We supply prosthetics clinics, and they keep asking for a powered hand for people who have lost all five digits but kept the palm and wrist. It should be a right hand to start with, steered by the muscles left in the wearer's own hand. It has to pinch, make a fist and hold a key against the side of the index finger, and it must keep its grip with the power off. The clinic shapes whatever touches the skin to the wearer. The first cast is 54 x 40 mm at the wrist, widens to 62 x 36 mm over the palm and ends 53 mm past the wrist. Plan on 200 hands a year.

People will treat it like a hand. One digit must carry 25 kg close to its knuckle and four fingers 100 kg, and a digit must take a 20 kg push on its back. A single fingertip must stand 67 N, and a pinch should lift 0.5 kg. Fingers should close within 1.2 s. Keep it under 650 g all in, under 100 mm across the palm without the thumb, and under 200 mm from wrist to middle fingertip. The wrist has to stay free: 50 degrees of flexion, 35 of extension. Anything on the forearm must fit arms 175 to 240 mm round. Supply is 7.4 V nominal, for six hours' use, recharged off the hand, and the wearer changes it with the other hand. It's rated IP40 and -40 to +70 C. A clinic must be able to swap a finger with hand tools.

We have CNC machining, sheet metal, plastics and rubber moulding, 3D printing, composites and electronics assembly in house. Outside firms do casting, forging, gear cutting, heat treatment, plating, springs and sewing.

**Design reasoning**

**What 25 kg means at a knuckle**

I take the load 35 mm out on a hooked finger and 20 mm out on an open one. Hooked, 245 N x 35 mm gives 8.6 N m about the knuckle. A 20 kg push gives 196 N x 20 mm, or 3.9 N m. No motor that fits a finger makes 8.6 N m, so the drive must lock and leave the load to metal. The motor only has to close the hand and pinch.

**Where the motors go**

The wearer's hand fills the palm to within a few millimetres of the knuckle mount, so motors can't lie there. Motors on the forearm would need five pull cables over a wrist that must move freely, and each wrist movement would disturb the grip. So each digit holds its own motor: 10 mm in diameter and 30 mm long with its gearhead. In the short digits, with 43 mm between joints, it reaches exactly to the fork of the middle joint. The three longer fingers have 48 mm.

**A drive that holds without current**

A spur or bevel train would need a brake in every digit. A worm is reduction and brake in one. The wheel is fixed at the knuckle, and the worm walks round it and takes the finger along.

The worm has one start, module 0.7 and an 8 mm pitch diameter, so its lead angle is 5 degrees. It locks while friction stays above about 0.08; I reckon on 0.1 in grease. A 6 mm worm would need 0.11 and could run back.

The wheel has 25 teeth and a pitch radius of 8.75 mm, so 8.6 N m puts 980 N on the mesh. I estimate 400 MPa in the root of one tooth and 1010 MPa on the flanks, which dent from about 1150. The wheel is therefore aluminium bronze, CuAl10, ordered as a heat-treated nickel grade of 690 MPa yield; a soft bar won't do. The worm is hardened 420 stainless. Its thread is thinner than half a pitch, which leaves the thickness to the weaker bronze.

Thrust from a hooked load goes into a flanged bronze bush: 980 N on a ring of 4.6 by 3.04 mm is 105 MPa. A bronze washer takes the other direction. The gearhead sees torque only.

The gearmotor gives 0.128 N m at 1 A. Through 25:1 at 31% that is about 0.98 N m at the knuckle, and 0.48 at the rated 0.5 A. At the no-load speed of 400 rpm the finger turns at 96 degrees a second.

**Curling the fingertip**

The middle joint follows the knuckle at 1.09:1. A straight bar from the wheel to the fingertip's pin would run into the underside of the motor. A cord passes below it: 1.2 mm UHMWPE braid, doubled round a saddle in the wheel, over two drums, under a roller and onto a 3 mm pin in the tip. A spring across the back of the joint straightens it.

With 67 N on the pad, 37 mm out, the joint sees 2.5 N m. At the cord's shortest lever, about 3.9 mm, each strand carries some 320 N. The cord breaks at 1350 N or more, and I allow 1000 N after bends and splices.

An aluminium link carries the joint, and a nylon core bonded on it gives the finger its shape.

**Hanging four fingers on the palm**

Each finger ends in a 7075 aluminium block on a common 7075 bar, held by one M4 of class 12.9. On an open finger, 245 N acts 31 mm from the seat, which is 7.6 N m. Drawn to 6 kN, a full 12.8 x 9 mm seat stays shut to about 10 N m. The middle two lose a corner to the motor leads and may begin to open below 7.6, which is to be tested; if they do, the notch for the leads must shrink. The bar sits on a bed that runs across the shell and joins the cup round the wearer's palm, so both share the moment.

**A thumb set by hand**

The thumb's knuckle is driven like the others, but it swings 95 degrees across the palm by hand. A sixth motor would add weight under the palm for a movement that the other hand makes easily. Detents would allow only fixed positions. Instead, disc springs press the spindle on two phenolic linings: 2 x 0.28 x 550 N x 4.1 mm holds 1.3 N m anywhere. A pin in a track ends the swing.

**A socket wider inside than its mouth**

The socket hangs on the hand because the palm is wider than the wrist. For the same reason a 62 mm hand can't pass a closed 54 mm waist. So the shell is open on the thumb's side, the silicone liner has a zip there, and a 15 mm strap closes the shell's ring. Five gilded domes in the liner pick up two muscle sites and a ground. Each site's amplifier is bolted straight onto its domes, which leaves no electrode leads.

**Wrist, band and batteries**

Two cells of 40 x 32 x 6 mm don't fit beside the hand, so they ride on a forearm band with the controller between them. In series they give 7.4 V. The looms cross the wrist in a rubber sheath that slides 30 mm out and 21 mm in. At 0.5 mm a degree that allows 60 degrees of flexion and 42 of extension. An aramid cord in the sheath takes the pull at the end.

Each battery tilts in toe first and snaps under a catch. Drawing the catch back lets a leaf spring lift the battery, so one hand is enough. Five stalled motors at 1 A in 4 ohm take 20 W, or 2.7 A plus losses, against the 5 A limit.

**Making 200 a year**

The shell follows one wearer's cast, so it is printed in PA12 and painted. Fingertip cores, band housings and battery cases are printed too, which allows hooks, hinge knuckles and wire ways without tools. Housings, blocks, bar, links and hoods are milled from 7075, with corner radii that a cutter can reach. Worms, bushes and studs are turned; the wheel is turned, hobbed and milled. Covers are moulded in silicone and grip by 0.15 mm of stretch a side; the thumb's rear cap is also glued. Bearings, dowels, screws, gearmotors, cells and the zip are bought.

**Assembly and clinic service**

A digit is built on its housing: bushes first, the gearmotor from the front, its set screw from the palm side, then worm, washer, bearing and threaded retainer from the rear. Wheel and block go in from below, and the knuckle rod is pressed through. Fingertip, hood and covers follow.

To change a finger, the clinic undoes three M4 screws in the palm, draws out the bar with its fingers, unplugs the lead and undoes one M4.

**Check against the brief**

- 25 kg on a digit: missed for safe use; to be tested once the shell is thicker. The shell round the bar's bed is the weak place, at an estimated 40 MPa against 42 across the printed layers. If it breaks, the load falls, so the shell must be thickened there until this load and 100 kg on hooked fingers each use at most half its strength; how much is to be worked out, within the 47 g left for all changes. For the thumb's bending plane, its spindle and its seat in the shell are still to be worked out. Sideways it slips at about 16 N at the tip; whether that will do is a question to you.
- 100 kg on four fingers: missed for safe use too, and to be tested likewise. I estimate 37 MPa in the shell with the load 20 mm below the knuckles; 35 mm out on hooked fingers it tilts the bar harder.
- 20 kg push: 448 N on the thrust washer; to be tested on the first segment and on the knuckle of a fist. That knuckle is the hood. In nylon its tail would begin to yield at about 80 N, so it is 7075 aluminium, some ten times as strong, which gives about 800 N. Its bond is to be tested at 196 N.
- 67 N on a fingertip: to be tested. The nylon core should break at about 120 N and the link yield at about 135. On a nearly straight finger the pad's 5.7 N m and the cord's 3.7 put some 1070 N on the worm's mesh, the most it sees. That is about 1055 MPa on the flanks, close to the 1150 that dents them, so the wheel is to be inspected after the test and its rim widened if it is marked.
- 0.5 kg pinch: to be tested with the chosen grease. It needs about 0.62 N m, above rated and below peak, until the worm locks.
- Pinch, fist and key grip: met on paper. The pads of index finger and thumb meet with their knuckles bent 51 and 73 degrees, and for a fist the fingers fold 87 to 90 degrees at the knuckle and about 95 to 98 at the middle joint, where they meet the palm. Swung aside, the thumb meets the index finger's flank with its knuckle bent 90 degrees, 4 short of its stop.
- Grip without power: to be tested under vibration, since the friction margin is small. The grease must be chosen for a measured friction well above 0.08, at some cost in motor torque; if no grease holds a shaken load, each digit needs a brake and must grow longer to house it, within the 20 mm left.
- Closing time: 0.95 s at no-load speed. Friction, the return spring, stiff covers and a low battery all slow it, so 1.2 s is to be tested.
- Mass: I aimed at 520 g and the pieces add up to about 603. The thicker shell and new cells may add to that, so 650 g is still to be shown by weighing.
- Size: about 89 mm across the palm against 100, and 180 mm long against 200; met.
- Wrist: the sheath's travel gives 60 and 42 degrees, but the shell reaches 20 mm behind the wrist above and 28 mm below, and the forearm will probably meet it sooner. I count it as missed; to be tested. The shell must be cut back above and below until the wrist bends freely through 50 and 35 degrees, and the sheath's slideway and the wrist strap's bars moved to suit.
- Forearm: 155 to 270 mm against 175 to 240, with the strap cut shorter below 220; met.
- Supply: 7.4 V, met. Six hours from 0.8 Ah allows a mean of 133 mA; to be tested in use. Recharging off the hand is missed for now: the charger, with a cradle that meets the batteries' studs, is still to be designed.
- Battery and finger changes: met by the layout. One catch frees a battery, and four M4 screws free a finger with 2.5 and 3 mm hex keys; the new finger's screw must again be drawn to 4.5 N m.
- IP40: not shown. Gaps at the knuckles stay open and must be probed; any that admits a 1 mm wire must be closed.
- -40 to +70 C: missed. I expect lithium polymer cells to fall short at -40, and most are rated only to +60. Cells rated for the whole range must replace them; they may hold less or be larger, so the six hours and the battery cases must be worked out again. Nylon weakens in heat and grease stiffens in cold, so shell, fingertips and closing time are to be tested at both ends too.
- First cast and muscle control: the liner follows the cast, and each site has its amplifier; fit and signals are to be tested.
- 200 a year: suits these processes, but each wearer's liner needs its own mould.

The model that follows has the aluminium hoods, but none of the changes that are still to be made. Shell strength, grease and cells hold up its release, because a wearer could be hurt. The shell's wrist edges and the charger hold it up too, because the hand misses your brief until they are done.

design.py (build123d, millimetres) builds the pieces and their assembly, and ends with product, the parts list, where each made piece names the folder of its shop programs. Its other words: bodies: what moves as one, the first standing still; joins: how the copies of a body hold; joints: a tree, each at 0 in the pose drawn; flexible: thin and springy; stops: copies that meet at the end of a range; couples: gears, screws, belts and cables; followers: pushed along until they touch; springs: their two ends; cables: drawn only; order: each copy with the way it comes from, and how far; show: about six seconds of the product at work; stands: false if it is held, hung or bolted down; mounted: what a wall, door or bench holds; slings: cloth or cord fast to two bodies; carries: the load of its use; yearly: how many are made in a year; spec: the ratings, loads, sizes and flows of such a product; drives: what moves each axis; tools: tool points with their payload; harnesses: wires and cables with their ends, holds and runs, cut to length. Part 1 of 3:

FILE: design.py
"""Powered partial-hand prosthesis, right side: five worm-driven digits on a socket, with a forearm band for board and batteries."""

import math
from functools import cache

from build123d import *


CUT, KEEP = Mode.SUBTRACT, Mode.INTERSECT

# Skeleton. x runs along the hand, y toward the thumb, z out of the back of the hand.
HAND = Pos(0, 0, 86)
BAR = HAND * Rot(0, 13, 0)  # the knuckle row looks 13 degrees down
ARM = HAND * Pos(-89, -11.5, 8) * Rot(0, 0, 15)  # middle of the wrist
LONG, SHORT = 48, 43  # knuckle to middle joint in the two digit sizes
FINGERS = ("index", "middle", "ring", "little")
DIGITS = (*FINGERS, "thumb")
PITCH, ARCH_LOW, ARCH_HIGH = 21, -4.5, 1.5
KNUCKLE = {
    "index": (-4, 1.5 * PITCH, ARCH_LOW), "middle": (-1, PITCH / 2, ARCH_HIGH), "ring": (-5, -PITCH / 2, ARCH_HIGH),
    "little": (-10, -1.5 * PITCH, ARCH_LOW),
}
LENGTH = {"index": LONG, "middle": LONG, "ring": LONG, "little": SHORT, "thumb": SHORT}
FLEXED = {"index": 32.5, "middle": 89, "ring": 86, "little": 82, "thumb": 72}
TRAVEL, COUPLING = 91, 1.09  # knuckle travel; middle joint degrees for each knuckle degree
THUMB_OPEN, THUMB_TRAVEL, THUMB_SWING = 24, 70, 95  # swung aside, the thumb meets the index's flank at 90 degrees: the key grip
SWIVEL = HAND * Pos(-65, 24, -37) * Rot(0, 0, 4)  # on the swing axis, over the thumb's knuckle
CARRY, PUSH, LOAD_ARM, HANDLE_ARM = 245, 196, 20, 35  # rated 25 kg hung on a digit and 20 kg pushed on its back; how far out on an open and a hooked one
PAD_LOAD = 67  # the whole pinch, borne by one fingertip
SEAT_TILT = 38  # of the thumb's seat toward the radial side

# Worm drive: a hardened, polished worm on a bronze wheel, packed with PTFE grease.
# 25 kg on a hooked finger put 980 N on its teeth: 400 MPa in the root of one, and 1010 MPa on the flanks, which bear 1150
# In the first segment's frame: origin on the knuckle rod, x along the finger
MODULE, TEETH, WORM_PITCH_D, BACKLASH, PRESSURE = 0.7, 25, 8, 0.09, 20
WHEEL_R = MODULE * TEETH / 2
CENTRES = WHEEL_R + WORM_PITCH_D / 2
LEAD = math.pi * MODULE
LEAD_ANGLE = math.degrees(math.atan(MODULE / WORM_PITCH_D))  # 5 degrees: it locks itself
WORM_D, WORM_ROOT_D, WORM_REAR, WORM_FRONT = 9.2, WORM_PITCH_D - 2.5 * MODULE, -4.05, 3.5  # its tips are topped by 0.1
WHEEL_HALF, WHEEL_RIM, THICKER = 2.1, 9.8, 0.35  # the bronze teeth are so much thicker than half a pitch, the steel thread thinner
THROAT_R, HOB_R = 4, WORM_PITCH_D / 2 + 1.25 * MODULE  # rim and teeth wrap the worm
DRUM_HALF, DRUM_D, STRAND_Y = 3.3, 10.5, 2.75
WHEEL_BACK, WHEEL_FOOT, WHEEL_SCREW_Z, WHEEL_TAP, WHEEL_DRILL = -4.2, -5.6, -3.4, 4.4, 5.6
BIGHT_X, BIGHT_Z, BIGHT_W, BIGHT_R = -2.9, 5.7, 1.3, 2.3  # the tendon's middle lies round a saddle in the wheel's back
MOTOR_D, MOTOR_L, FINE_PITCH, SHAFT_D, SHAFT_FLAT = 10, 30, 0.5, 3, 1.25
THRUST_FACE, THRUST_T, THRUST_RIM = 4.6, 1.1, 0.6  # hard-drawn bronze (400 MPa yield) at each end keeps the thrust out of gearhead and ball bearing
WASHER_D, WASHER_T, WASHER_CONE, WASHER_EDGE = 9.3, 1.6, 0.15, 0.8  # the rear one is a thick plate that bridges the bearing's seat
WORM_BUSH_D, WORM_BUSH_L, WORM_BUSH_FLANGE = 4.5, 1.6, 7  # with the ball bearing it takes all side load of the worm
WEB_X = WORM_FRONT + THRUST_T + 0.05
# The gearmotor is built to the hand maker's order: as short as the first segment asks, wound for the pack, its output left floating
GEARMOTOR = "coreless DC gear motor 10 mm, 7.4 V, 4 ohm, 2.75 mN m/A, with suppression capacitor and planetary gearbox 64:1, 400 rpm, 0.128 N m at 1 A, leads"
MOTOR_X, GEARHEAD_L, REAMER_SHORT, MOTOR_AMPS = 6.4, 14, 0.5, 0.5
SET_X, SET_D, SET_L, MOTOR_FLAT, SET_BOSS, SET_BOSS_HALF, SET_WAY = 12, 2.5, 3, 4.7, (9.5, 15.5), 2.2, 1.6  # a set screw on the gearhead's flat
WORM_GROOVE = LEAD / 2 - 2.5 * MODULE * math.tan(math.radians(PRESSURE)) + THICKER + BACKLASH / 2  # at the root
BEARING_D, BEARING_W, BEARING_SEAT, BEARING_X = 7, 3, 3.2, -5.7  # 683 ball bearing
RETAINER_D, RETAINER_L, RETAINER_KEY, RETAINER_TAP = 10, 4.8, 3, 4.3
RELIEF_D, RELIEF_DEEP = 5.5, 0.3  # keeps the retainer off the inner ring

# Motor housing and its pivots
HALF, TOP, BELLY, REAR, HEEL, SHOULDER_R = 6.4, 19, 4.5, -9, 6.7, 5
CHANNEL_HALF, CHANNEL_TOP, LUG_HALF, LUG_R, LUG_RUN = 3.4, 6.8, 4.9, 3.8, 9
MESH_LONG, MESH_HALF, MESH_TOP = 8.2, 2.4, 9.2
WIRE_SLOT, WIRE_SLOT_W, WIRE_SLOT_FLOOR = (10, 39.6), 2.8, 4.6
ROD_D, ROD_L, BUSH_D, CHEEK_BOSS_D, FORK_BOSS_D = 3, 14, 4, 5.6, 4.4  # both rods are pressed in flush with a boss on each side
ROD_GRIP = 0.01  # the block is reamed so much under size, and the middle rod bought so much over: both m6 rods sit 0.002 to 0.018 tight
JOINT_Z, FORK_HALF, FORK_DEEP, FORK_R, MITRE = 11.7, 5.1, 6.6, 5.4, 40
MIDDLE_ROD_D, TIP_BUSH_D, TIP_BUSH_L, TIP_BUSH_Y, PIN_D, PIN_LONG, PIN_SHORT = 2, 3.5, 2.5, 2.5, 1.5, 12, 8
TENDON_PIN_D, TENDON_PIN_L, TENDON_EYE_Y = 3, 10, 0.8  # smooth for the cord's two eyes, and shut in by the fork
SPRING_FROM, SPRING_TO, TENDON_TO = (3.3, 2), (26, -1.6), (5.6, -2.4)  # pins, from the middle joint
ROLLER_AT, ROLLER_D, ROLLER_L, ROLLER_ROOM, ROLLER_LANE = (-10, -5.3), 2.4, 6.6, (-13.5, -2.9), 1.3
FORK_THROAT, BELLY_EDGE, CORNER_R = [(-9.6, BELLY - JOINT_Z), (-3, -1.7)], 0.8, 1.6
# The tendon is one cord, doubled, with a locked and stitched eye splice at each end, made to length on a jig and proof-loaded
TENDON_D = 1.2  # pre-stretched UHMWPE braid (Dyneema SK78) that breaks at 1350 N or more
SPRING_D, SPRING_WIRE, SPRING_COILS, SPRING_FREE = 2.8, 0.45, 38, 22.3  # over the hooks; 2.2 N with the finger straight, 6.5 N curled
PRESS, RUN, GLUE, STRETCH = 0.025, 0.04, 0.1, 0.15  # interference, running clearance and glue gap on the diameter; what a silicone cover is stretched a side

# Knuckle block, in the digit's frame
OPEN_STOP, SHUT_STOP, CHEEK_FOOT = (REAR, -5.6), (3, 8.1), -8.4  # where the housing's heel lands at the two ends of its travel
BACK, BLOCK_TOP, CHEEK_R, SCREW_Z, SEAT_TOP, SEAT_FOOT, LEDGE = -11, 5, 3.4, -15.2, -10.5, -19.5, 1.5
SCREW_D, SCREW_HOLE = 4, 4.3  # one M4 of class 12.9, drawn to 6 kN with 4.5 N m: the seat stays shut to 10 N m, and 25 kg on an open finger give 7.6
THUMB_SCREW_Z, THUMB_FOOT = -9, -13  # the thumb's block seats along its whole back, and so is shorter
CHEEK_HALF = LUG_HALF + 0.1
BLOCK_FOOT = SEAT_FOOT - LEDGE
BORE_HEAD_D, BORE_HEAD_DEEP = 4.2, 2.4

# Fingertip: an aluminium link carries the joint, and a nylon core on its tang the cover. In the tip's frame: origin on the middle rod
TONGUE_HALF, HUB_R, HOOD_R, HOOD_WALL, HOOD_END, SPRING_SLOT = FORK_HALF - 0.25, 2.9, 6.5, 1, 136, 1.75
NECK_TOP, NECK_FOOT, TANG_END, TANG_HALF, LINK_WEB = 1.1, -3.9, (22, -1.5), 3.3, (8.7, 13, -1.4)  # the link yields at 135 N on the pad
KEEL_FOOT, KEEL_R, TENDON_NOTCH = -5.4, 2.7, 2.6  # the cheeks run down round the tendon's pin, and the cover's palm lip is notched for its eyes
TIP_CORE = [(9, 6.1, -5.9, 6.2, 2.6), (15, 5.4, -4.8, 5.8, 2.4), (23, 5, -4.3, 5.3, 2.3), (32, 4.2, -4.1, 3.4, 2.3), (39, 2.8, -3.9, 0.8, 2.2)]
LITTLE_HOOK = 7  # how much further the little fingertip curls
THUMB_CORE = [(41, 6.1, 5.1, 18.1, 2.6), (49, 6.1, 3.9, 17.3, 2.5), (56, 5.8, 2.3, 14.3, 2.4), (63, 4.6, 0.1, 9.5, 2.3), (67, 3, -0.1, 5.7, 2.2)]

# Covers. Rows: x, half width, bottom, top, fullness (2 an ellipse, 4 nearly square; above and below if they differ).
CROWN, COVER_WALL, COLLAR, GRIP_FROM, PALM_OPEN = 22.5, 1.2, 25, 18, 11
TAIL = 120  # degrees that the knuckle cover runs on round its pivot
FULL, RIB = (2.6, 4.5), (3.2, 4.5)
RIBS = [
    (-22, 9.3, 0.8, CROWN, FULL), (-12, 9.3, 0.8, CROWN, FULL), (-10, 9.3, 0.8, 22.6, FULL), (-6.3, 9.4, 0.8, 23.6, RIB), (-0.8, 9.3, 0.8, 22, FULL),
    (4.7, 9.5, 1.6, 23.9, RIB), (10.7, 9.3, 2.2, 21.7, FULL), (14.2, 9.8, 2, 22.5, RIB), (16.2, 9.4, 2.2, 21.5, FULL), (COLLAR, 9.5, 2.2, 21.2, FULL),
]
KNUCKLE_HOOD_HALF, KNUCKLE_HOOD_T, KNUCKLE_HOOD_FOOT, TAIL_STUD_D = 6, 1.2, 2.8, 3  # the cover's tail is buttoned onto a stiff hood
HOOD_RIB_T, HOOD_RIB_END, HOOD_RIB_R = 2.2, 16, 3  # that hood is the knuckle of a fist, and two ribs carry it
HOOD_LAP_T, HOOD_LAP_L, HOOD_LAP_RISE = 1, 11, 2.5  # it is bonded by a lap on each flank of the housing, above the motor's leads
TUBE_HALF, TUBE_R, BALL_HALF, BALL_R, BALL_WALL, SEAM = 8.8, 8.7, 8.3, 8.1, 0.8, 0.2
WINDOW = (26, -148)
TIP_COVER = [
    (0, 9.1, -8.9, 8.9, 2.9), (6, 8.3, -7.8, 8.3, 2.7), (14, 7, -6.3, 7.3, 2.4), (19, 6.8, -5.9, 7.5, 2.3), (23, 6.8, -5.7, 8.2, 2.3),
    (28, 6.1, -5.9, 6.1, 2.3), (35, 5.7, -6.5, 4.3, 2.3), (40, 4.6, -6.2, 2.3, 2.2), (42.5, 3, -5, 0.4, 2.1), (43.5, 0.9, -3.3, -1.7, 2),
]
NAIL = [(30.5, 0, 0, 5.1, 2), (41.5, 0, 0, 1.75, 2)]  # from root to edge
THUMB_CAP, THUMB_COLLAR = 1, 23
THUMB_DOME = [(-12.5, 4.8, 7.7, 17.7, 2.4), (-11, 7.2, 5, 19.9, FULL), (-7, 8.6, 3.7, 20.7, FULL), (THUMB_CAP, 9.1, 2.9, 20.9, FULL)]
THUMB_SLEEVE = [(THUMB_CAP, 9.1, 2.9, 20.7, FULL), (THUMB_COLLAR, 8.9, 2.9, 20.5, FULL)]
THUMB_COVER = [
    (THUMB_COLLAR, 9.5, 2.3, 21.4, FULL), (26, 9.5, 2.3, 21.4, FULL), (28, 9, 2.7, 21, FULL), (39, 9, 2.7, 21.3, FULL), (42, 9.6, 2, 22, (2.6, 3.8)),
    (45, 8.9, 2.8, 21.4, (2.6, 3.2)), (49, 8.8, 1.2, 20.1, 2.7), (52.5, 8.3, 1.5, 18.5, 2.5), (57, 7.8, 0.1, 15.9, 2.4),
    (64, 6.6, -2.1, 11.3, 2.3), (68.5, 4.6, -2.5, 6.7, 2.2), (70.4, 2.8, -1.5, 3.7, 2.1), (71, 0.9, 0, 1.6, 2),
]
FAIRING_GAP, FAIRING_WALL, FAIRING_STEP, FAIRING_LEG, FAIRING_FRONT, FAIRING_TONGUE = 0.25, 0.85, -7.4, (8.4, 10.3), -0.5, 6
TAIL_HALF, TAIL_FLAT, PIVOT_HOLE_R = 9.3, 11.8, 4.4
FAIRING_SIDE = [
    (-16, 15), (-16, 26), (-10, 26), (-10, 20), (4, 11, 6), (5, -4, 3), (WHEEL_BACK, FAIRING_STEP - 3.5), (BACK, FAIRING_STEP - 3.5), (BACK, 15),
]

# Socket. Rows: x, ulnar side, radial side, palm, back, fullness, height of the cable hump, of the ball of the thumb.
SHELL = [
    (-126, -54, 11, -33, 32, 2.3, 0, 0), (-102, -47.5, 17.5, -16, 32, 2.3, 4, 1), (-87, -43.5, 23, -16, 33, 2.3, 15, 12),
    (-74, -43, 30, -21.5, 35, 2.3, 12.5, 16), (-58, -44, 37, -25, 37, (2.3, 2.7), 7, 7), (-42, -45, 42, -27, 37, (2.4, 3.6), 2.5, 0),
    (-28, -44.5, 43.5, -27, 31, (2.8, 5), 0, 0), (-16, -43.5, 43.5, -27, 24.3, (3.3, 6), 0, 0), (-2, -42, 42, -26, 20.5, (3.4, 6), 0, 0),
]
SHELL_WALL, HUMP_STEP, HUMP_SLANT, HUMP_BROW = 2.4, 25.5, 4, 36
WRIST_EDGE = [(-20, 30), (-20, 19.5, 4), (-2.5, 17.5, 10), (-0.5, -16.5, 12), (-28, -18.5, 4), (-28, -50)]  # a tongue above, a flared one below, a notch at each side
# On the thumb's side the shell is open as far as the hand is widest. With zip and wrist strap undone, the liner spreads out there and the hand slides in
DOOR, DOOR_Y = [(-30, 20.5), (6, 20.5, 20), (25, 15, 20), (41, 5, 8), (41, -12, 8), (22, -20, 20), (-30, -20)], 12
ZIP_END, ZIP_CHAIN, ZIP_TAPE, ZIP_SLIDER, ZIP_PULL = 34, (4, 1.2), (12, 0.5), (9, 7, 2), (11, 5, 1)
CINCH_X, CINCH_Y, CINCH_R, CINCH_W, CINCH_WRAP, CINCH_TAIL, CINCH_HOOK = -4, 7.4, 22.2, 15, 126, 90, 80  # the wrist strap; its arcs in degrees
CINCH_LEAD, CINCH_SEWN, CINCH_BAR_L, CINCH_LUG_D = 1.3, (40, 14), 24, 5
# The liner, in the wrist's frame: a waist at the wrist, and beyond it the wider hand, on which the socket hangs.
LINER = [
    (-35, -29.2, 29.2, -22, 21.5, 2.3), (-14, -29.2, 29.2, -19.9, 22.7, 2.3), (0, -29.4, 28.6, -21.2, 22.7, 2.3), (12, -31.2, 29.8, -22.6, 21.6, 2.4),
    (26, -34.6, 32, -24, 19.4, 2.6), (39, -36.6, 32.5, -23.8, 17.2, 2.8), (47, -35, 27, -17, 15.2, 2.8), (53, -24, 15, -10, 9.5, 2.4),
    (55, -14, 5, -4.5, 4.5, 2),
]
LINER_SEAM = 1
LINER_WALL, PAD_T, PAD_SQUEEZE = 2, 2.5, 0.4  # closed toward the electronics: domes and anchors seal their holes, and air leaves by the zip
CUP, CUP_GAP, CUP_WALL, CUP_WEBS = (-1, 46), 0.1, 2, [(-1, 24), (41, -12)]  # webs: place and top
# Muscle sites: the little finger's ball at the ulnar edge, and the first interosseous on the back; z points out
SITES = [Pos(31, -33, -2) * Rot(0, 0, -10) * Rot(90, 0, 0), Pos(31, 12, 17.2) * Rot(0, 9, 0) * Rot(-9, 0, 0)]
DOME_D, DOME_H, DOME_RIM, DOME_NECK, DOME_STUD, DOME_L, DOME_PITCH, DOME_RELIEF = 8, 1.6, 0.5, 5, 3, 5.5, 10, (2.3, 0.8)
DOMES = [(0, -1), (0, 1), (1, -1), (1, 1), (1, 0)]  # site and place: a pair on each, and the ground between those on the back
ANCHORS, ANCHOR_PAD, ANCHOR_SEAT, ANCHOR_HEAD = [(22, -3), (35, -3)], -20.5, -28.2, -30.4  # under the palm
ANCHOR_D, ANCHOR_FLANGE_D, ANCHOR_FLANGE_T, ANCHOR_TAP, ANCHOR_DRILL, ANCHOR_FLATS, ANCHOR_KEY = 7, 12, 1, 4.7, 5.6, 5, 3.5
ANCHOR_L = ANCHOR_PAD - ANCHOR_SEAT
AMP_SIZE, AMP_ROW, AMP_HOLE_D, AMP_SOCKET = (30, 16, 1), 3.9, 3.2, (11.5, -3.8)  # each amplifier is bolted straight onto its domes
LOOM_CLIP, CLIP_BORE, CLIP_GAP, CLIP_WALL, CLIP_L = (43, -9, 20.3), 2.7, 1.5, 1.2, 5  # on the cup's back, beside its window
BAR_T, BAR_BACK, BAR_BOSSES, WIRE_NOTCH, RIB_T = 5, -29.5, [(26.3, 15.7), (5, -5), (-15.7, -26.3)], (6.8, -14.5), 4
BAR_FOOT, BOSS_DROP = ARCH_LOW + SEAT_FOOT, 1.5  # the bosses lie below the seats, clear of the covers' tails
BAR_SCREWS, BED_T, RIB_HALF, WINDOW_HALF = [(-25, y) for y in (-22.6, 0, 22.6)], 6, 27.5, 40.2  # three M4 from the palm
BED_TIE_Y = 4  # behind its rib the bed ends here, clear of the thumb's nuts and lead

# Thumb swivel, in the swing axis' frame
COLLAR_X, EYE_L, EYE_R, JOURNAL_D, KEY_L, STUD_D, STUD_L = -5.7, 7, 5, 6, 1.5, 5, 10.8
PADDLE_D, PADDLE_FLAT, PADDLE_STEP, PADDLE_T, STOP_COLLAR_D = 10, 3.3, 4.9, 5.2, 14
STOP_D, STOP_L, STOP_R, STOP_PROUD, STOP_TRACK_L, STOP_TRACK_W, STOP_TRACK_R = 3, 10, 6, 3.4, 2.6, 5.2, 6.5  # a pin in the bracket runs in a track of the collar
STOP_PLAY = math.degrees(math.acos((STOP_R**2 + STOP_TRACK_R**2 - (STOP_TRACK_W - STOP_D) ** 2 / 4) / (2 * STOP_R * STOP_TRACK_R)))
SEAT_Z, SEAT_PAD, FLANGE_T, FLANGE_END, FLANGE_SCREWS, NUT_SEAT = 13, 9, 5.3, 24.5, (11, 20), 6.3
THUMB_WIRE_HOLE, THUMB_WIRE_D, THUMB_GROMMET_L = (28, 0), 5.4, 4  # the thumb's plug passes, and a split grommet then shuts the hole
# The thumb's leads run under a guard that swings with it, and take up the swing as a coil in a cowl on the palm
LEAD_PAIR, LEAD_SLIT, LEAD_WAY, LEAD_EXIT, SHIELD_T, SHIELD_R = 1.4, 0.7, 1.9, -5.8, 1, 6.6
COWL_R, COWL_WALL, COWL_END, COWL_NECK = 8.8, 1.2, 31.6, 5
SHIELD = [(-4, -9.5), (7, 2.2), (15.7, 2.2), (15.7, -10, 2), (6, -16.5)]  # seen from the side
SHIELD_WAY = [(-1, -9.5), (8.5, 1.2), (14.7, 1.2), (14.7, -2), (11, -4), (4, -13)]
FRICTION_D, FRICTION_T, KEYED_D, KEYED_T = 10, 1, 10.6, 1.5  # a lining on each face of the eye: 2 x 0.28 x 550 N x 4.1 mm hold 1.3 N m, or 16 N at the thumb's tip
DISC_D, DISC_BORE, DISC_T, DISC_CONE, DISC_PAIRS = 10, 5.2, 0.5, 0.1, 3  # nested pairs, their cones of 0.25 pressed to this: 550 N
EYE_REAR = COLLAR_X - FRICTION_T - EYE_L
KEY_X = EYE_REAR - FRICTION_T + 0.3

# Band, in the wrist's frame
PANEL_FRONT, PANEL_REAR, TRAY_HALF, TRAY_FLOOR, TRAY_TOP, CASE_WALL = -41, -102, 14.7, 23.5, 30.5, 1.4
RELIEF_X, RELIEF_END, RIB_FIRST, RIB_PITCH, RIB_COUNT, RIB_DEEP = 5, -20, -28.3, 3.7, 8, 0.9
RELIEF, RELIEF_NECK = (14, 39.8, 6), (11, 35.6, 4.5)  # half width, top, radius of the shoulders
SHEATH_BACK, SHEATH_NECK = (11.9, 38.2, 4.8), (6, 36.3, 2.5)  # the rear ribs are on the sheath, a little slimmer, to slide
LOOM_Z, SHEATH, LOOM_BORE, SHEATH_PLAY, LIP_L, EAR_L, EAR_R = 28.5, (12, 5.4), (9.4, 3.2), 0.3, 1.6, 3, 1.5
POST_Y, POST_L, POST_TOP, RAIL_END = (6.3, 9.4), 4, 35, -1.2  # the sheath's ears run under two rails, and land on their posts
WRIST_DRAW, WRIST_PUSH = 30, RELIEF_END - PANEL_FRONT  # the sheath slides 0.5 mm a degree: 60 degrees of flexion and 42 of extension
SHEATH_END = RELIEF_END + POST_L + WRIST_DRAW + EAR_L
PANEL = [
    (PANEL_REAR, 15.2, 25.2, 33.8, 4), (-97, 17.5, 24, 35, 4), (-70, 18, 22.4, 36.6, 3.8), (-50, 17.5, 20.8, 38.2, 3.8),
    (PANEL_FRONT, 15.5, 20.4, 38.6, 4),
]
BOARD_X, BOARD_Z, BOARD_SIZE, BOARD_HOLES, BUTTON_AT, LAMP_AT = -77, 27, (46, 25, 1), [(-11, -9.3), (-11, 9.3)], (-2.5, 0), (-2.5, 5.5)
MOTOR_SOCKET_Y, SENSOR_SOCKET_Y, CELL_PADS = -5, 7, (10.4, 10.7)
LID_SCREWS = [*((BOARD_X + x, y) for x, y in BOARD_HOLES), (-46.5, -10.9), (-46.5, 10.9)]
BUTTON_D, BUTTON_HIGH, BUTTON_FLANGE, BUTTON_PLAY, SWITCH_HIGH, SWITCH_BODY, SWITCH_TRAVEL, PLUNGER_D = 6, 5.7, 4, 0.4, 1.9, 1.4, 0.25, 1.6
LID_HEAD, LID_POST_D, BOARD_HOLE_D, CABLE_WAY = 2.4, 4.4, 2.4, (-1, 5)
BAY, BAY_Y, BAY_WALL, LAMP_D = (-68.6, -59), 15, 1.2, 0.8
GROMMET_AT, GROMMET = (-62.9, 28.8), (3.6, 2.4, 1.5)  # each battery's leads are sealed into a grommet with silicone
BATTERY, BATTERY_WALL, BATTERY_EDGE, CELL, CELL_X = (51, 36, 8.6), 1, 2, (40, 32, 6), 1.5
WING_X, HINGE_Y, HINGE_Z, WING_TILT, WING_RANGE = -63.5, 17.6, 26.2, 50, [-7, 23]  # the band opens from 58 to 95 wide
HOLDER_T, HOLDER_WALL, POCKET, CATCH_W, CATCH_T, CATCH_Z, BARB, NOTCH = 2.6, 4, 1.6, 13, 0.85, 6.9, 0.7, 0.9
TOE_Z, WALL_LEAN, CATCH_TAB = 2.6, 12, 1  # the rear wall leans back over the toe's slot, so that the battery can tilt in and out
LIFT_X, LIFT_T, LIFT_W, LIFT_FOOT, LIFT_ARM, LIFT_RISE, LIFT_FREE = 5, 0.2, 10, 5, 13, 6.1, 10  # lifts the freed battery by 2.3, starting with 2.2 N
GUARD_GAP, GUARD_T, GUARD_W = 0.9, 1.7, 20  # a wall that the catch lands on before it is overbent
LUG_Y, LUG_Z, WING_LUG_R, WING_LUGS, HINGE_PIN_D, HINGE_PIN_L = 21.5, -2, 2.4, [(-15, -7.5), (18.5, 26)], 2, 40
CONTACT_X, CONTACT_Y, CONTACT_D, LEAF_T, LEAF_W, LEAF_FOOT, LEAF_ARM, LEAF_RISE, PEG_D = -21.5, 5, 3, 0.3, 4, 6, 12, 6.5, 1.5
CONTACT_PROUD = 0.6  # bends its leaf by 0.65, with 1.1 N
# The strap's outer face is loop pile from end to end, so the hook tab on its radial tail holds anywhere: arms of 220 to 270 round.
# For arms down to 155 the fitter cuts the ulnar end shorter, and moves its hook patch along
STRAP_SPARE, HOOK_TAB = 45, 34  # degrees of the tail beyond its straight, and of the tab
STRAP_W, STRAP_T, STRAP_R, STRAP_FOOT, STRAP_TAIL = 25, 1.2, 36, -45, 22
STRAP_TIP, TIP_RIBS, TIP_SLOT = (27, 22, 2), 4, (23, 2)
KEEPER_W, KEEPER_WALL = 4, 1.6


# Modelling helpers


def polar(r, degrees):
    return r * math.cos(math.radians(degrees)), r * math.sin(math.radians(degrees))


def block(x0, x1, y0, y1, z0, z1, mode=Mode.ADD):
    """A box between those faces, in the part that is being built."""
    with Locations(((x0 + x1) / 2, (y0 + y1) / 2, (z0 + z1) / 2)):
        Box(abs(x1 - x0), abs(y1 - y0), abs(z1 - z0), mode=mode)


def barrel(d, start, end, mode=Mode.ADD, at=Location()):
    """A round boss, or with CUT a hole, between two points."""
    way = Vector(end) - Vector(start)
    add(at * Solid.make_cylinder(d / 2, way.length, Plane(start, z_dir=way)), mode=mode)


def cross_hole(d, x, z):
    barrel(d, (x, -30, z), (x, 30, z), CUT)


def outline(*corners):
    """A face through corners (u, v) or (u, v, radius)."""
    face = Face(Wire.make_polygon([c[:2] for c in corners]))
    for u, v, r in (c for c in corners if len(c) > 2):
        face = face.fillet_2d(r, [face.vertices().sort_by_distance((u, v, 0))[0]])
    return face


def oblong(u0, u1, v0, v1, r):
    return outline((u0, v0, r), (u1, v0, r), (u1, v1, r), (u0, v1, r))


def hexagon(flats):
    return outline(*(polar(flats / math.sqrt(3), 60 * k) for k in range(6)))


def prism(face, axis, a, b, mode=Mode.ADD, at=Location()):
    """Extrudes a sketch from a to b along x (sketch in y, z), y (in x, z) or z (in x, y)."""
    plane, way = {"x": (Plane.YZ, (1, 0, 0)), "y": (Plane.XZ, (0, 1, 0)), "z": (Plane.XY, (0, 0, 1))}[axis]
    for f in face.faces():
        add(at * Solid.extrude(Pos(Vector(way) * a) * (plane * f), Vector(way) * (b - a)), mode=mode)


def turned(*corners):
    """A round piece about z from its half section (radius, z)."""
    with BuildPart() as piece:
        with BuildSketch(Plane.XZ):
            Polygon(*corners, align=None)
        revolve(axis=Axis.Z)
    return piece.part


def tube_section(d, bore, length, edge=0.15):
    return [(bore / 2, 0), (d / 2 - edge, 0), (d / 2, edge), (d / 2, length - edge), (d / 2 - edge, length), (bore / 2, length)]


def section(x, y0, y1, z0, z1, above, below, hump=0, ball=0):
    """A full oval across x, with a swelling on top and one toward the thumb."""
    a, b, points = (y1 - y0) / 2, (z1 - z0) / 2, []
    for turn in range(0, 360, 10):
        c, s = polar(1, turn)
        n = above if s > 0 else below
        r = (abs(c) ** n + abs(s) ** n) ** (-1 / n)
        swell = hump * math.exp(-abs((turn - 90) / 34) ** 3) + ball * math.exp(-(((turn - 304) / 27) ** 2))
        points.append(Vector(x, y0 + a + (a * r + swell) * c, z0 + b + (b * r + swell) * s))
    up, down = (points[1] - points[-1]) / 2, (points[19] - points[17]) / 2
    return Wire([
        Edge.make_spline(p, t, parameters=list(range(19)), scale=False)
        for p, t in ((points[:19], [up, down]), (points[18:] + points[:1], [down, up]))
    ])


def even(rows, count):
    """Rows at even steps, on curves through the given ones that never overshoot them."""
    flat = [(*r[:5], *(r[5] if isinstance(r[5], tuple) else (r[5], r[5])), *r[6:]) for r in rows]
    steps = [math.hypot(b[0] - a[0], max(abs(v - u) for u, v in zip(a[1:5], b[1:5]))) for a, b in zip(flat, flat[1:])]
    rates = [[(v - u) / h for u, v in zip(a, b)] for a, b, h in zip(flat, flat[1:], steps)]
    slopes = [rates[0], *([2 * p * q / (p + q) if p * q > 0 else 0 for p, q in zip(a, b)] for a, b in zip(rates, rates[1:])), rates[-1]]
    for i in range(count):
        s, k = i * sum(steps) / (count - 1), 0
        while k < len(steps) - 1 and s > steps[k]:
            s, k = s - steps[k], k + 1
        t, h = s / steps[k], steps[k]
        yield [
            (1 + 2 * t) * (1 - t) ** 2 * a + t * (1 - t) ** 2 * h * p + t * t * (3 - 2 * t) * b + t * t * (t - 1) * h * q
            for a, b, p, q in zip(flat[k], flat[k + 1], slopes[k], slopes[k + 1])
        ]


def centred(rows, wall=0):
    return [(x, wall - half, half - wall, z0 + wall, z1 - wall, n) for x, half, z0, z1, n in rows]


def body(rows, count=16, curled=False):
    """A smooth solid through the rows. Curled, what lies behind x = 0 runs round the y axis, x being the arc at the crown."""
    return Solid.make_loft([
        Rot(0, math.degrees(x / CROWN), 0) * section(0, *rest) if curled and x < 0 else section(x, *rest) for x, *rest in even(rows, count)
    ])


def tyre(half, r, n, flat=0):
    """A full round about y: its sides are plane out to the radius flat."""
    points = [
        Vector(-flat - (r - flat) * s / k, half * c / k)
        for c, s in (polar(1, t) for t in range(10, 171, 10)) for k in [(abs(c) ** n + s**n) ** (1 / n)]
    ]
    sides = Wire.make_polygon([points[-1], (0, points[-1].Y), (0, points[0].Y), points[0]], close=False)
    return Solid.revolve(Rot(0, -12, 0) * Face(Wire([Edge.make_spline(points), *sides.edges()])), 360, Axis.Y)


def fan(start, end, at=(0, 0)):
    """A sector between two directions, larger than a finger."""
    return Pos(*at) * outline((0, 0), *(polar(25, start + (end - start) * k / 3) for k in range(4)))


def flat_oval(size, z=0, r=None):
    return oblong(-size[0] / 2, size[0] / 2, z - size[1] / 2, z + size[1] / 2, r or 0.45 * size[1])


def arch(size, more=0, foot=HUMP_STEP):
    """A section with a flat foot; size: half width, top, radius of its shoulders."""
    half, top, r = (v + more for v in size)
    return outline((-half, foot), (half, foot), (half, top, r), (-half, top, r))


def hooked(rows, hook):
    """Fingertip rows, curled toward the palm from the core's root on."""
    root, end = TIP_CORE[0][0], TIP_COVER[-1][0]
    return [(x - 0.4 * drop, half, z0 - drop, z1 - drop, n) for x, half, z0, z1, n in rows for drop in [hook * (max(x - root, 0) / (end - root)) ** 1.2]]


def flexion(d):
    return COUPLING * FLEXED[d]


def base(d):
    """A digit's fixed frame, on its knuckle rod."""
    return BAR * Pos(KNUCKLE[d]) if d in FINGERS else SWIVEL * Pos(0, 0, BACK - PADDLE_FLAT) * Rot(180, -90, 0)


def link(d):
    return base(d) * Rot(0, FLEXED[d], 0)


def fork(d):
    return link(d) * Pos(LENGTH[d], 0, JOINT_Z)


def tip(d):
    return fork(d) * Rot(0, flexion(d), 0)


def wing(side):
    """A battery holder's frame, in the middle of its floor; side -1 is the ulnar one."""
    return ARM * Pos(WING_X, side * HINGE_Y, HINGE_Z) * Rot(-side * WING_TILT, 0, 0) * Pos(0, side * LUG_Y, -LUG_Z)


# Digit mechanism


def housing_section(more=-STRETCH):
    """The bore of a cover that sits on the housing."""
    half, top, belly, r = HALF + more, TOP + more, BELLY - more, SHOULDER_R + more
    return outline(
        (BELLY_EDGE - half, belly), (half - BELLY_EDGE, belly), (half, belly + BELLY_EDGE), (half, top, r), (-half, top, r),
        (-half, belly + BELLY_EDGE),
    )


def housing_side(length):
    throat = [(length + u, JOINT_Z + v) for u, v in FORK_THROAT]
    with BuildSketch() as side:
        add(
            outline(
                (REAR, TOP), (REAR, HEEL), (-LUG_R, HEEL, CORNER_R), (-LUG_R, 0), polar(LUG_R, -41), (LUG_RUN, BELLY, 4), *throat,
                (length, JOINT_Z + FORK_R), (length - 4, JOINT_Z + FORK_R, 2), (length - FORK_DEEP - 1, TOP),
            )
        )
        Circle(LUG_R)
        with Locations((length, JOINT_Z)):
            Circle(FORK_R)
        fillet(side.vertices().sort_by_distance((length - 4.5, JOINT_Z - 3, 0))[0], CORNER_R)
    return side.sketch


def lead_in(d, at, way, size=0.3):
    """The chamfer at a hole's mouth; way points into the hole."""
    add(Solid.make_cone(d / 2 + size + 0.1, d / 2 - 0.1, size + 0.2, Plane(Vector(at) - Vector(way) * 0.1, z_dir=way)), mode=CUT)


def housing(length):
    with BuildSketch() as channel:  # between the lugs, and on for the tendon; the motor screw's boss holds its strands apart, clear of the wheel's teeth
        add(oblong(REAR - 3, length, -CHANNEL_HALF, CHANNEL_HALF, 1))
        add(oblong(SET_BOSS[0] - 1, SET_BOSS[1] + 1, -SET_BOSS_HALF - SET_WAY, SET_BOSS_HALF + SET_WAY, 1))
        add(oblong(*SET_BOSS, -SET_BOSS_HALF, SET_BOSS_HALF, 2), mode=CUT)
    with BuildPart() as piece:
        prism(housing_side(length), "y", -HALF, HALF)
        prism(outline((-HALF, -9), (HALF, -9), (HALF, TOP, SHOULDER_R), (-HALF, TOP, SHOULDER_R)), "x", REAR, length + FORK_R, KEEP)
        for s in (-1, 1):
            prism(outline((REAR - 1, -9), (LUG_RUN, -9), (LUG_RUN, HEEL, CORNER_R), (REAR - 1, HEEL)), "y", s * LUG_HALF, s * HALF, CUT)  # room for the block's cheeks
            prism(
                outline((s * (HALF - BELLY_EDGE - 1), BELLY - 1), (s * (HALF + 1), BELLY - 1), (s * (HALF + 1), BELLY + BELLY_EDGE + 1)), "x",
                LUG_RUN - 2, length, CUT,
            )
            prism(oblong(*WIRE_SLOT, CENTRES - WIRE_SLOT_W / 2, CENTRES + WIRE_SLOT_W / 2, 1.1), "y", s * WIRE_SLOT_FLOOR, s * HALF, CUT)
        barrel(FORK_BOSS_D, (length, -ROD_L / 2, JOINT_Z), (length, ROD_L / 2, JOINT_Z))
        prism(channel.sketch, "z", -9, CHANNEL_TOP, CUT)
        prism(oblong(-MESH_LONG, MESH_LONG, -MESH_HALF, MESH_HALF, CORNER_R), "z", 0, MESH_TOP, CUT)
        prism(oblong(length + ROLLER_ROOM[0], length, -CHANNEL_HALF, CHANNEL_HALF, CORNER_R), "z", 0, JOINT_Z + ROLLER_ROOM[1], CUT)
        block(length - FORK_DEEP, length + 9, -FORK_HALF, FORK_HALF, 0, TOP + 1, CUT)
        barrel(MOTOR_D - 0.2, (MOTOR_X, 0, CENTRES), (length, 0, CENTRES), CUT)
        barrel(MOTOR_D, (MOTOR_X + REAMER_SHORT, 0, CENTRES), (length, 0, CENTRES), CUT)
        barrel(WORM_BUSH_D, (0, 0, CENTRES), (length, 0, CENTRES), CUT)
        barrel(SET_D, (SET_X, 0, 0), (SET_X, 0, CENTRES), CUT)  # M2.5
        barrel(RETAINER_D - FINE_PITCH, (REAR, 0, CENTRES), (WEB_X, 0, CENTRES), CUT)
        barrel(RETAINER_D, (REAR, 0, CENTRES), (REAR + RETAINER_TAP, 0, CENTRES), CUT)  # M10 x 0.5
        cross_hole(BUSH_D, 0, 0)
        cross_hole(MIDDLE_ROD_D, length, JOINT_Z)
        for u, v in (SPRING_FROM, ROLLER_AT):
            cross_hole(PIN_D, length + u, JOINT_Z + v)
    return piece.part


def make_long_finger_housing():
    return housing(LONG)


def make_short_finger_housing():
    return housing(SHORT)


def knuckle(opened, shut, screw_z, seat_foot):
    """A digit has no encoder: it stalls on the block's top when open, and on its cheeks when shut."""
    heel = lambda x, degrees: tuple(Vector(x, HEEL).rotate(Axis.Z, -degrees))[:2]
    crown, nose = [heel(x, opened) for x in OPEN_STOP], [heel(x, shut) for x in SHUT_STOP]
    waist, foot = [(REAR, BLOCK_TOP + 0.3, CORNER_R)] if opened else [], seat_foot - LEDGE  # the waist clears the swivel's eye
    back = [*waist, (BACK, BLOCK_TOP), (BACK, seat_foot), (BACK - LEDGE, seat_foot), (BACK - LEDGE, foot), (WHEEL_BACK, foot)]
    cheek = [(WHEEL_BACK, CHEEK_FOOT, CORNER_R), (*nose[1], CORNER_R), nose[0], polar(CHEEK_R, 125 - shut), polar(CHEEK_R, 75 - opened)]
    with BuildPart() as piece:
        prism(outline(*back, *cheek, *crown[::-1]), "y", -HALF, HALF)
        barrel(2 * CHEEK_R, (0, -HALF, 0), (0, HALF, 0))
        barrel(CHEEK_BOSS_D, (0, -ROD_L / 2, 0), (0, ROD_L / 2, 0))
        block(WHEEL_BACK, 9, -CHEEK_HALF, CHEEK_HALF, foot, 12, CUT)
        cross_hole(ROD_D - ROD_GRIP, 0, 0)
        for s in (-1, 1):
            lead_in(ROD_D, (0, s * ROD_L / 2, 0), (0, -s, 0))
        barrel(SCREW_D, (BACK, 0, screw_z), (0, 0, screw_z), CUT)  # M4
        barrel(2.2, (BACK, 0, WHEEL_SCREW_Z), (WHEEL_BACK, 0, WHEEL_SCREW_Z), CUT)
        barrel(BORE_HEAD_D, (BACK, 0, WHEEL_SCREW_Z), (BACK + BORE_HEAD_DEEP, 0, WHEEL_SCREW_Z), CUT)
    return piece.part


def make_knuckle_block():
    return knuckle(0, TRAVEL, SCREW_Z, SEAT_FOOT)


def make_thumb_block():
    return knuckle(THUMB_OPEN, THUMB_OPEN + THUMB_TRAVEL, THUMB_SCREW_Z, THUMB_FOOT)


def throat(z):
    """How much further from the wheel's axis the hob cuts, so far off the middle plane."""
    return HOB_R - math.sqrt(HOB_R**2 - z**2)


def tooth_gap(shift):
    """The involute gap between two of the wheel's teeth, about +x."""
    rb, wide = WHEEL_R * math.cos(math.radians(PRESSURE)), LEAD / 2 - THICKER + BACKLASH - 2 * shift * math.tan(math.radians(PRESSURE))
    involute = lambda r: math.tan(a := math.acos(min(rb / r, 1))) - a
    flank = lambda r, s: Vector(polar(r, s * math.degrees(wide / (2 * WHEEL_R) + involute(r) - involute(WHEEL_R))))
    root, out = WHEEL_R - 1.25 * MODULE + shift, WHEEL_RIM + 0.05
    flanks = [Edge.make_spline([flank(root + (out - root) * k / 5, s) for k in range(6)]) for s in (-1, 1)]
    return Wire([*flanks, *(Edge.make_line(flank(r, -1), flank(r, 1)) for r in (root, out))])


def make_worm_wheel():
    """Axis z; +x is the back of the hand, +y the fingers' way. The drums at its sides wind the tendon."""
    twist = math.degrees(MODULE / WORM_PITCH_D / WHEEL_R)
    gap = Solid.make_loft([Pos(0, 0, z) * Rot(0, 0, twist * z) * tooth_gap(throat(z)) for k in range(-3, 4) for z in [k * (WHEEL_HALF + 0.1) / 3]])
    with BuildSketch() as saddle:
        add(outline((WHEEL_BACK, -WHEEL_HALF), (BIGHT_X + BIGHT_R, -WHEEL_HALF), (BIGHT_X + BIGHT_R, WHEEL_HALF), (WHEEL_BACK, WHEEL_HALF)))
        with Locations((BIGHT_X + BIGHT_R, 0)):
            Circle(BIGHT_R, mode=CUT)
    with BuildPart() as piece:
        Cylinder(WHEEL_RIM, 2 * WHEEL_HALF)
        Torus(WHEEL_R + MODULE + THROAT_R, THROAT_R, mode=CUT)
        with PolarLocations(0, TEETH):
            add(gap, mode=CUT)
        Cylinder(DRUM_D / 2, 2 * DRUM_HALF)
        block(-WHEEL_RIM, WHEEL_RIM, -WHEEL_RIM, WHEEL_BACK, -9, 9, CUT)  # this flat takes the torque into the block
        block(-WHEEL_RIM, WHEEL_FOOT, -WHEEL_RIM, WHEEL_RIM, -9, 9, CUT)
        Hole((ROD_D + RUN) / 2)
        prism(saddle.sketch, "x", BIGHT_Z - BIGHT_W / 2, BIGHT_Z + BIGHT_W / 2, CUT)
        barrel(2, (WHEEL_SCREW_Z, WHEEL_BACK, 0), (WHEEL_SCREW_Z, WHEEL_BACK + WHEEL_TAP, 0), CUT)
        barrel(1.6, (WHEEL_SCREW_Z, WHEEL_BACK, 0), (WHEEL_SCREW_Z, WHEEL_BACK + WHEEL_DRILL, 0), CUT)
    return piece.part


def make_worm():
    """Axis z, one right-hand start."""
    slope, root, out = math.tan(math.radians(PRESSURE)), WORM_ROOT_D / 2, WORM_D / 2 + 0.1
    wide = WORM_GROOVE / 2 + (out - root) * slope
    profile = Plane.XZ * outline((root, -WORM_GROOVE / 2), (out, -wide), (out, wide), (root, WORM_GROOVE / 2))
    groove = Solid.sweep(profile, Wire([Edge.make_helix(LEAD, LEAD, root)]), is_frenet=True)
    with BuildPart() as piece:
        barrel(WORM_D, (0, 0, WORM_REAR), (0, 0, WORM_FRONT), at=Rot(0, 0, 45))
        for k in range(-3, 3):
            add(Pos(0, 0, k * LEAD) * groove, mode=CUT)
        with BuildSketch():
            Circle(SHAFT_D / 2)
            split(bisect_by=Plane.YZ.offset(SHAFT_FLAT), keep=Keep.BOTTOM)
        extrude(amount=9, both=True, mode=CUT)
    return piece.part


def make_thrust_washer():
    """Rises to a small face on the worm, for little friction; its edge is chamfered to clear the wheel's teeth."""
    bore, r, shoulder = (SHAFT_D + RUN) / 2, WASHER_D / 2, WASHER_T - WASHER_CONE
    return turned((bore, 0), (r, 0), (r, shoulder - WASHER_EDGE), (r - WASHER_EDGE, shoulder), (THRUST_FACE / 2, WASHER_T), (bore, WASHER_T))


def make_worm_bush():
    """The worm's front bearing, pressed into the housing's web."""
    bore, r, rim = (SHAFT_D + RUN) / 2, (WORM_BUSH_D + PRESS) / 2, WORM_BUSH_FLANGE / 2
    return turned(
        (bore, -WORM_BUSH_L), (r - 0.2, -WORM_BUSH_L), (r, 0.2 - WORM_BUSH_L), (r, 0), (rim, 0), (rim, THRUST_RIM), (THRUST_FACE / 2, THRUST_T),
        (bore, THRUST_T),
    )


def make_bearing_retainer():
    """Screws into the housing's rear end, M10 x 0.5, and sets the worm's end play."""
    with BuildPart() as piece:
        barrel(RETAINER_D, (0, 0, -RETAINER_L), (0, 0, 0))
        chamfer(piece.edges().filter_by(GeomType.CIRCLE), 0.3)
        barrel(BEARING_D, (0, 0, -BEARING_SEAT), (0, 0, 0), CUT)
        barrel(RELIEF_D, (0, 0, -BEARING_SEAT - RELIEF_DEEP), (0, 0, 0), CUT)
        lead_in(BEARING_D, (0, 0, 0), (0, 0, -1))
        with BuildSketch():
            RegularPolygon(RETAINER_KEY / 2, 6, major_radius=False)
        extrude(amount=-RETAINER_L, mode=CUT)
    return piece.part


def make_knuckle_bush():
    return turned(*tube_section(BUSH_D + PRESS, ROD_D + RUN, LUG_HALF - CHANNEL_HALF))


def make_tip_bush():
    return turned(*tube_section(TIP_BUSH_D + PRESS, MIDDLE_ROD_D + RUN, TIP_BUSH_L, 0.3))


def make_tendon_roller():
    with BuildPart() as piece:
        barrel(ROLLER_D, (0, 0, 0), (0, 0, ROLLER_L))
        Hole(PIN_D / 2 + 0.05)
    return piece.part

def spring_ends(d):
    return (fork(d) * Pos(SPRING_FROM[0], 0, SPRING_FROM[1])).position, (tip(d) * Pos(SPRING_TO[0], 0, SPRING_TO[1])).position


def spring_length(d):
    """Over the hooks, which go round the two pins."""
    a, b = spring_ends(d)
    return (b - a).length + PIN_D + 2 * SPRING_WIRE


def make_return_spring(d):
    with BuildPart() as piece:
        barrel(SPRING_D, (0, 0, 0), (0, 0, spring_length(d)))
        Hole(SPRING_D / 2 - SPRING_WIRE)
    return piece.part


@cache
def tip_core(hook, less=0):
    return body(centred(hooked(TIP_CORE, hook), less), 8)


def tang(longer=0):
    root, (end, foot) = TIP_CORE[0][0], TANG_END
    return [(root, NECK_FOOT), (end + longer, foot + longer * (foot - NECK_FOOT) / (end - root)), (end + longer, NECK_TOP)]


def make_tip_link():
    """Two cheeks beside the spring, joined by a web under it. Just past straight, its neck lands on the fork's pin."""
    root, (start, end, top) = TIP_CORE[0][0], LINK_WEB
    with BuildSketch() as side:
        Circle(HUB_R)
        add(outline(polar(HUB_R, -112), (TENDON_TO[0], KEEL_FOOT, KEEL_R), *tang(), (0, NECK_TOP)))
        fillet(side.vertices().sort_by_distance((HUB_R, NECK_TOP, 0))[0], CORNER_R)
    with BuildPart() as piece:
        prism(side.sketch, "y", -TONGUE_HALF, TONGUE_HALF)
        for s in (-1, 1):
            block(root, 30, s * TANG_HALF, s * HALF, -9, 9, CUT)
        block(-9, 30, -SPRING_SLOT, SPRING_SLOT, top, 9, CUT)
        for ends in ((-9, start), (end, 30)):
            prism(oblong(*ends, -SPRING_SLOT, SPRING_SLOT, CORNER_R), "z", -9, 9, CUT)
        cross_hole(TIP_BUSH_D, 0, 0)
        cross_hole(TENDON_PIN_D + RUN, *TENDON_TO)
    return piece.part


def fingertip(hook):
    """Seated and bonded on the wedge of the link's tang, onto which the return spring also draws it."""
    root, reach, (x, z) = TIP_CORE[0][0] + 0.5, HOOD_R - HOOD_WALL - 0.05, SPRING_TO
    with BuildSketch() as hood:  # closes the back of the joint
        Circle(HOOD_R)
        Circle(HOOD_R - HOOD_WALL, mode=CUT)
        add(fan(0, HOOD_END), mode=KEEP)
        add(outline((HOOD_R - HOOD_WALL, 0), (root, 0), (root, 3), (HOOD_R - HOOD_WALL, 3)))
        split(bisect_by=Plane.ZX.offset(NECK_TOP))
    with BuildPart() as piece:
        add(tip_core(hook))
        prism(hood.sketch, "y", -TONGUE_HALF, TONGUE_HALF)
        prism(outline((0, NECK_FOOT), *tang(0.5), (0, NECK_TOP)), "y", -TANG_HALF - GLUE, TANG_HALF + GLUE, CUT)
        prism(
            outline((0, 0), (root + 3, -1.2), (x + 2, z - 2), (x + 2, z + 1.5), polar(reach, 82), polar(reach, 110)), "y", -SPRING_SLOT, SPRING_SLOT, CUT,
        )
        block(x - 3, x + 2, -SPRING_SLOT, SPRING_SLOT, -12, z, CUT)  # the spring is hooked on through here
        cross_hole(PIN_D, *SPRING_TO)
    return piece.part


def make_fingertip():
    return fingertip(0)


def make_little_fingertip():
    return fingertip(LITTLE_HOOK)


@cache
def thumb_core():
    return body(centred(THUMB_CORE), 8)


def make_thumb_tip():
    root = SHORT + FORK_R + 0.3
    with BuildPart() as piece:
        add(thumb_core())
        block(0, root, -9, 9, -9, 20, CUT)
        block(SHORT - 3, root + 0.5, 0.1 - FORK_HALF, FORK_HALF - 0.1, JOINT_Z - 4, JOINT_Z + 4.2)
        cross_hole(MIDDLE_ROD_D + 0.35, SHORT, JOINT_Z)
        cross_hole(PIN_D, SHORT + SPRING_FROM[0], JOINT_Z + SPRING_FROM[1])
    return piece.part


# Digit covers. Each has a skin, which its mould's halves form, and a room, which the cores form.


@cache
def knuckle_skin():
    rows = [(-math.radians(TAIL) * CROWN, TAIL_HALF, 0.8, CROWN, FULL), *RIBS]
    return body(centred(rows), 60, curled=True)


def tail_stud(d):
    barrel(d, (0, 0, CROWN - COVER_WALL - 2), (0, 0, CROWN), CUT, Rot(0, 12 - TAIL, 0))


@cache
def knuckle_room():
    rows = [(-math.radians(TAIL + 6) * CROWN, TAIL_HALF, 0.8, CROWN, FULL), *(r for r in RIBS if r[0] < GRIP_FROM)]
    with BuildPart() as room:
        add(body(centred([(x, TAIL_HALF - COVER_WALL, low + 1.1, top - COVER_WALL, FULL) for x, _, low, top, _ in rows]), 44, curled=True))
        prism(housing_section(), "x", PALM_OPEN + 1, COLLAR + 2)
        barrel(2 * PIVOT_HOLE_R, (0, -12, 0), (0, 12, 0))
        block(0, PALM_OPEN, -HALF - 0.5, HALF + 0.5, -1, HEEL)
        block(PALM_OPEN + 1, COLLAR + 2, -CHANNEL_HALF, CHANNEL_HALF, BELLY - 1, HEEL)  # clears the tendon
        tail_stud(TAIL_STUD_D + 2 * STRETCH)
    return room.part


def cover(skin, room):
    with BuildPart() as piece:
        add(skin)
        add(room, mode=CUT)
    return piece.part


def make_knuckle_cover():
    return cover(knuckle_skin(), knuckle_room())


def make_knuckle_hood():
    """Sits over the housing's rear end, round the retainer, and lines the cover's tail so that it can't buckle."""
    half, r, recess = TAIL_HALF - COVER_WALL - GLUE, CROWN - COVER_WALL - GLUE, BEARING_X - RETAINER_L - 0.2
    back, foot, shoulder, flank = REAR - KNUCKLE_HOOD_FOOT, HEEL + 0.5, TOP - SHOULDER_R, HALF + GLUE
    rib = outline((back, foot, HOOD_RIB_R), (REAR, foot), (REAR, CROWN), (-CROWN, CROWN), (-CROWN, -CROWN), polar(HOOD_RIB_END, 90 + TAIL))
    lap = outline((back, foot), (REAR, foot), (REAR + HOOD_LAP_L, foot + HOOD_LAP_RISE), (REAR + HOOD_LAP_L, shoulder), (back, shoulder))
    gap = KNUCKLE_HOOD_HALF - HOOD_RIB_T
    with BuildPart() as ribs:  # solid above the pocket between them, which a cutter reaches from the front
        prism(rib, "y", -half, half)
        prism(oblong(-gap, gap, -30, foot - 0.5, CORNER_R), "x", -30, 0, CUT)
    with BuildPart() as hollow:
        add(tyre(half - KNUCKLE_HOOD_T, r - KNUCKLE_HOOD_T, FULL[0], TAIL_FLAT))
        block(back, 30, -9, 9, foot, 30, CUT)
        add(ribs.part, mode=CUT)
    with BuildPart() as piece:
        prism(fan(90, 90 + TAIL), "y", -KNUCKLE_HOOD_HALF, KNUCKLE_HOOD_HALF)
        prism(lap, "y", -flank - HOOD_LAP_T, flank + HOOD_LAP_T)
        block(REAR, 30, -flank, flank, -30, 30, CUT)
        add(tyre(half, r, FULL[0], TAIL_FLAT), mode=KEEP)
        add(hollow.part, mode=CUT)
        barrel(RETAINER_D + 0.4, (recess, 0, CENTRES), (0, 0, CENTRES), CUT)
        block(recess, 0, -3, 3, 0, 30, CUT)
        barrel(BEARING_D, (back, 0, CENTRES), (0, 0, CENTRES), CUT)
        tail_stud(TAIL_STUD_D)
    return piece.part


@cache
def sleeve_skin(length):
    joint, low, top = (length, JOINT_Z), JOINT_Z - TUBE_R, JOINT_Z + TUBE_R
    with BuildPart() as skin:
        add(body(centred([(COLLAR, TUBE_HALF + 0.1, low - 0.3, top, FULL), (length - SEAM, TUBE_HALF, low, top, (2.9, 4.5))]), 3))
        prism(fan(MITRE - 182, -60, joint), "y", -12, 12, CUT)  # the crease of the palm side
        add(Pos(length, 0, JOINT_Z) * tyre(BALL_HALF, BALL_R, 2.9))
    return skin.part


def fork_pin_room(length):
    x, z = length + SPRING_FROM[0], JOINT_Z + SPRING_FROM[1]
    barrel(PIN_D + 0.3, (x, -ROD_L / 2 - 0.05, z), (x, ROD_L / 2 + 0.05, z))


@cache
def sleeve_room(length):
    with BuildPart() as room:
        prism(housing_section(), "x", COLLAR - 2, length - 1)
        prism(housing_side(length), "y", -9, 9, KEEP)
        add(Pos(length, 0, JOINT_Z) * tyre(BALL_HALF - BALL_WALL, BALL_R - BALL_WALL, 3.1))
        prism(fan(*WINDOW, (length, JOINT_Z)), "y", -FORK_HALF - 0.1, FORK_HALF + 0.1)
        prism(fan(-110, WINDOW[1], (length, JOINT_Z)), "y", -HALF - 0.1, HALF + 0.1)
        block(COLLAR - 2, length - 5, -CHANNEL_HALF, CHANNEL_HALF, BELLY - 0.7, JOINT_Z)  # clears the tendon
        fork_pin_room(length)
    return room.part


def make_long_finger_sleeve():
    return cover(sleeve_skin(LONG), sleeve_room(LONG))


def make_short_finger_sleeve():
    return cover(sleeve_skin(SHORT), sleeve_room(SHORT))


@cache
def tip_skin(hook):
    (x0, z0), (x1, z1) = ((x, top) for x, _, _, top, _ in hooked(NAIL, hook))
    with BuildPart() as skin:
        add(body(centred(hooked(TIP_COVER, hook)), 28))
        prism(outline((x0 - 1, z0 + 2), (x0, z0), (x1, z1), (x1, z0 + 2)), "y", -9, 9, CUT)
    return skin.part


@cache
def tip_room(hook):
    root, *mouth = TIP_CORE[0]
    with BuildPart() as room:
        add(tyre(BALL_HALF + SEAM, BALL_R + SEAM, 2.9))
        add(body(centred([(-1, *mouth), (root + 0.6, *mouth)], -0.15), 3))
        add(tip_core(hook, STRETCH))
        prism(fan(-100, -MITRE), "y", -12, 12)
        prism(oblong(0, root + 0.5, -TENDON_NOTCH, TENDON_NOTCH, 1), "z", -12, 0)  # clears the tendon in a fist
    return room.part


def make_finger_tip_cover():
    return cover(tip_skin(0), tip_room(0))


def make_little_finger_tip_cover():
    return cover(tip_skin(LITTLE_HOOK), tip_room(LITTLE_HOOK))


def make_knuckle_fairing():
    half, r = TAIL_HALF + FAIRING_GAP, CROWN + FAIRING_GAP
    with BuildPart() as piece:
        add(tyre(half + FAIRING_WALL, r + FAIRING_WALL, FULL[0], TAIL_FLAT))
        add(tyre(half, r, FULL[0], TAIL_FLAT), mode=CUT)
        prism(outline(*FAIRING_SIDE), "y", -12, 12, KEEP)
        for s in (-1, 1):
            block(BACK - 9, BACK, s * FAIRING_TONGUE, s * 12, 0, 30, CUT)
        prism(
            outline((BACK, -FAIRING_LEG[1]), (FAIRING_FRONT, -FAIRING_LEG[1], 1.5), (FAIRING_FRONT, FAIRING_LEG[1], 1.5), (BACK, FAIRING_LEG[1])),
            "z", BLOCK_FOOT - 1, FAIRING_STEP,
        )
        gusset = outline((BACK, FAIRING_STEP), (FAIRING_FRONT, FAIRING_STEP), (FAIRING_FRONT, -1))  # in the sector that the cover never sweeps
        prism(gusset, "y", -FAIRING_LEG[1], FAIRING_LEG[1])
        block(BACK, 0, -HALF - GLUE, HALF + GLUE, BLOCK_FOOT, 0, CUT)
        block(BACK, WHEEL_BACK - 1.5, -FAIRING_LEG[0], FAIRING_LEG[0], SEAT_FOOT, 0, CUT)  # the motor's wires pass beside the block
        block(BACK, 0, -FAIRING_LEG[0], FAIRING_LEG[0], SEAT_TOP - BOSS_DROP, 0, CUT)
    return piece.part


@cache
def thumb_skin():
    return body(centred(THUMB_COVER), 40)
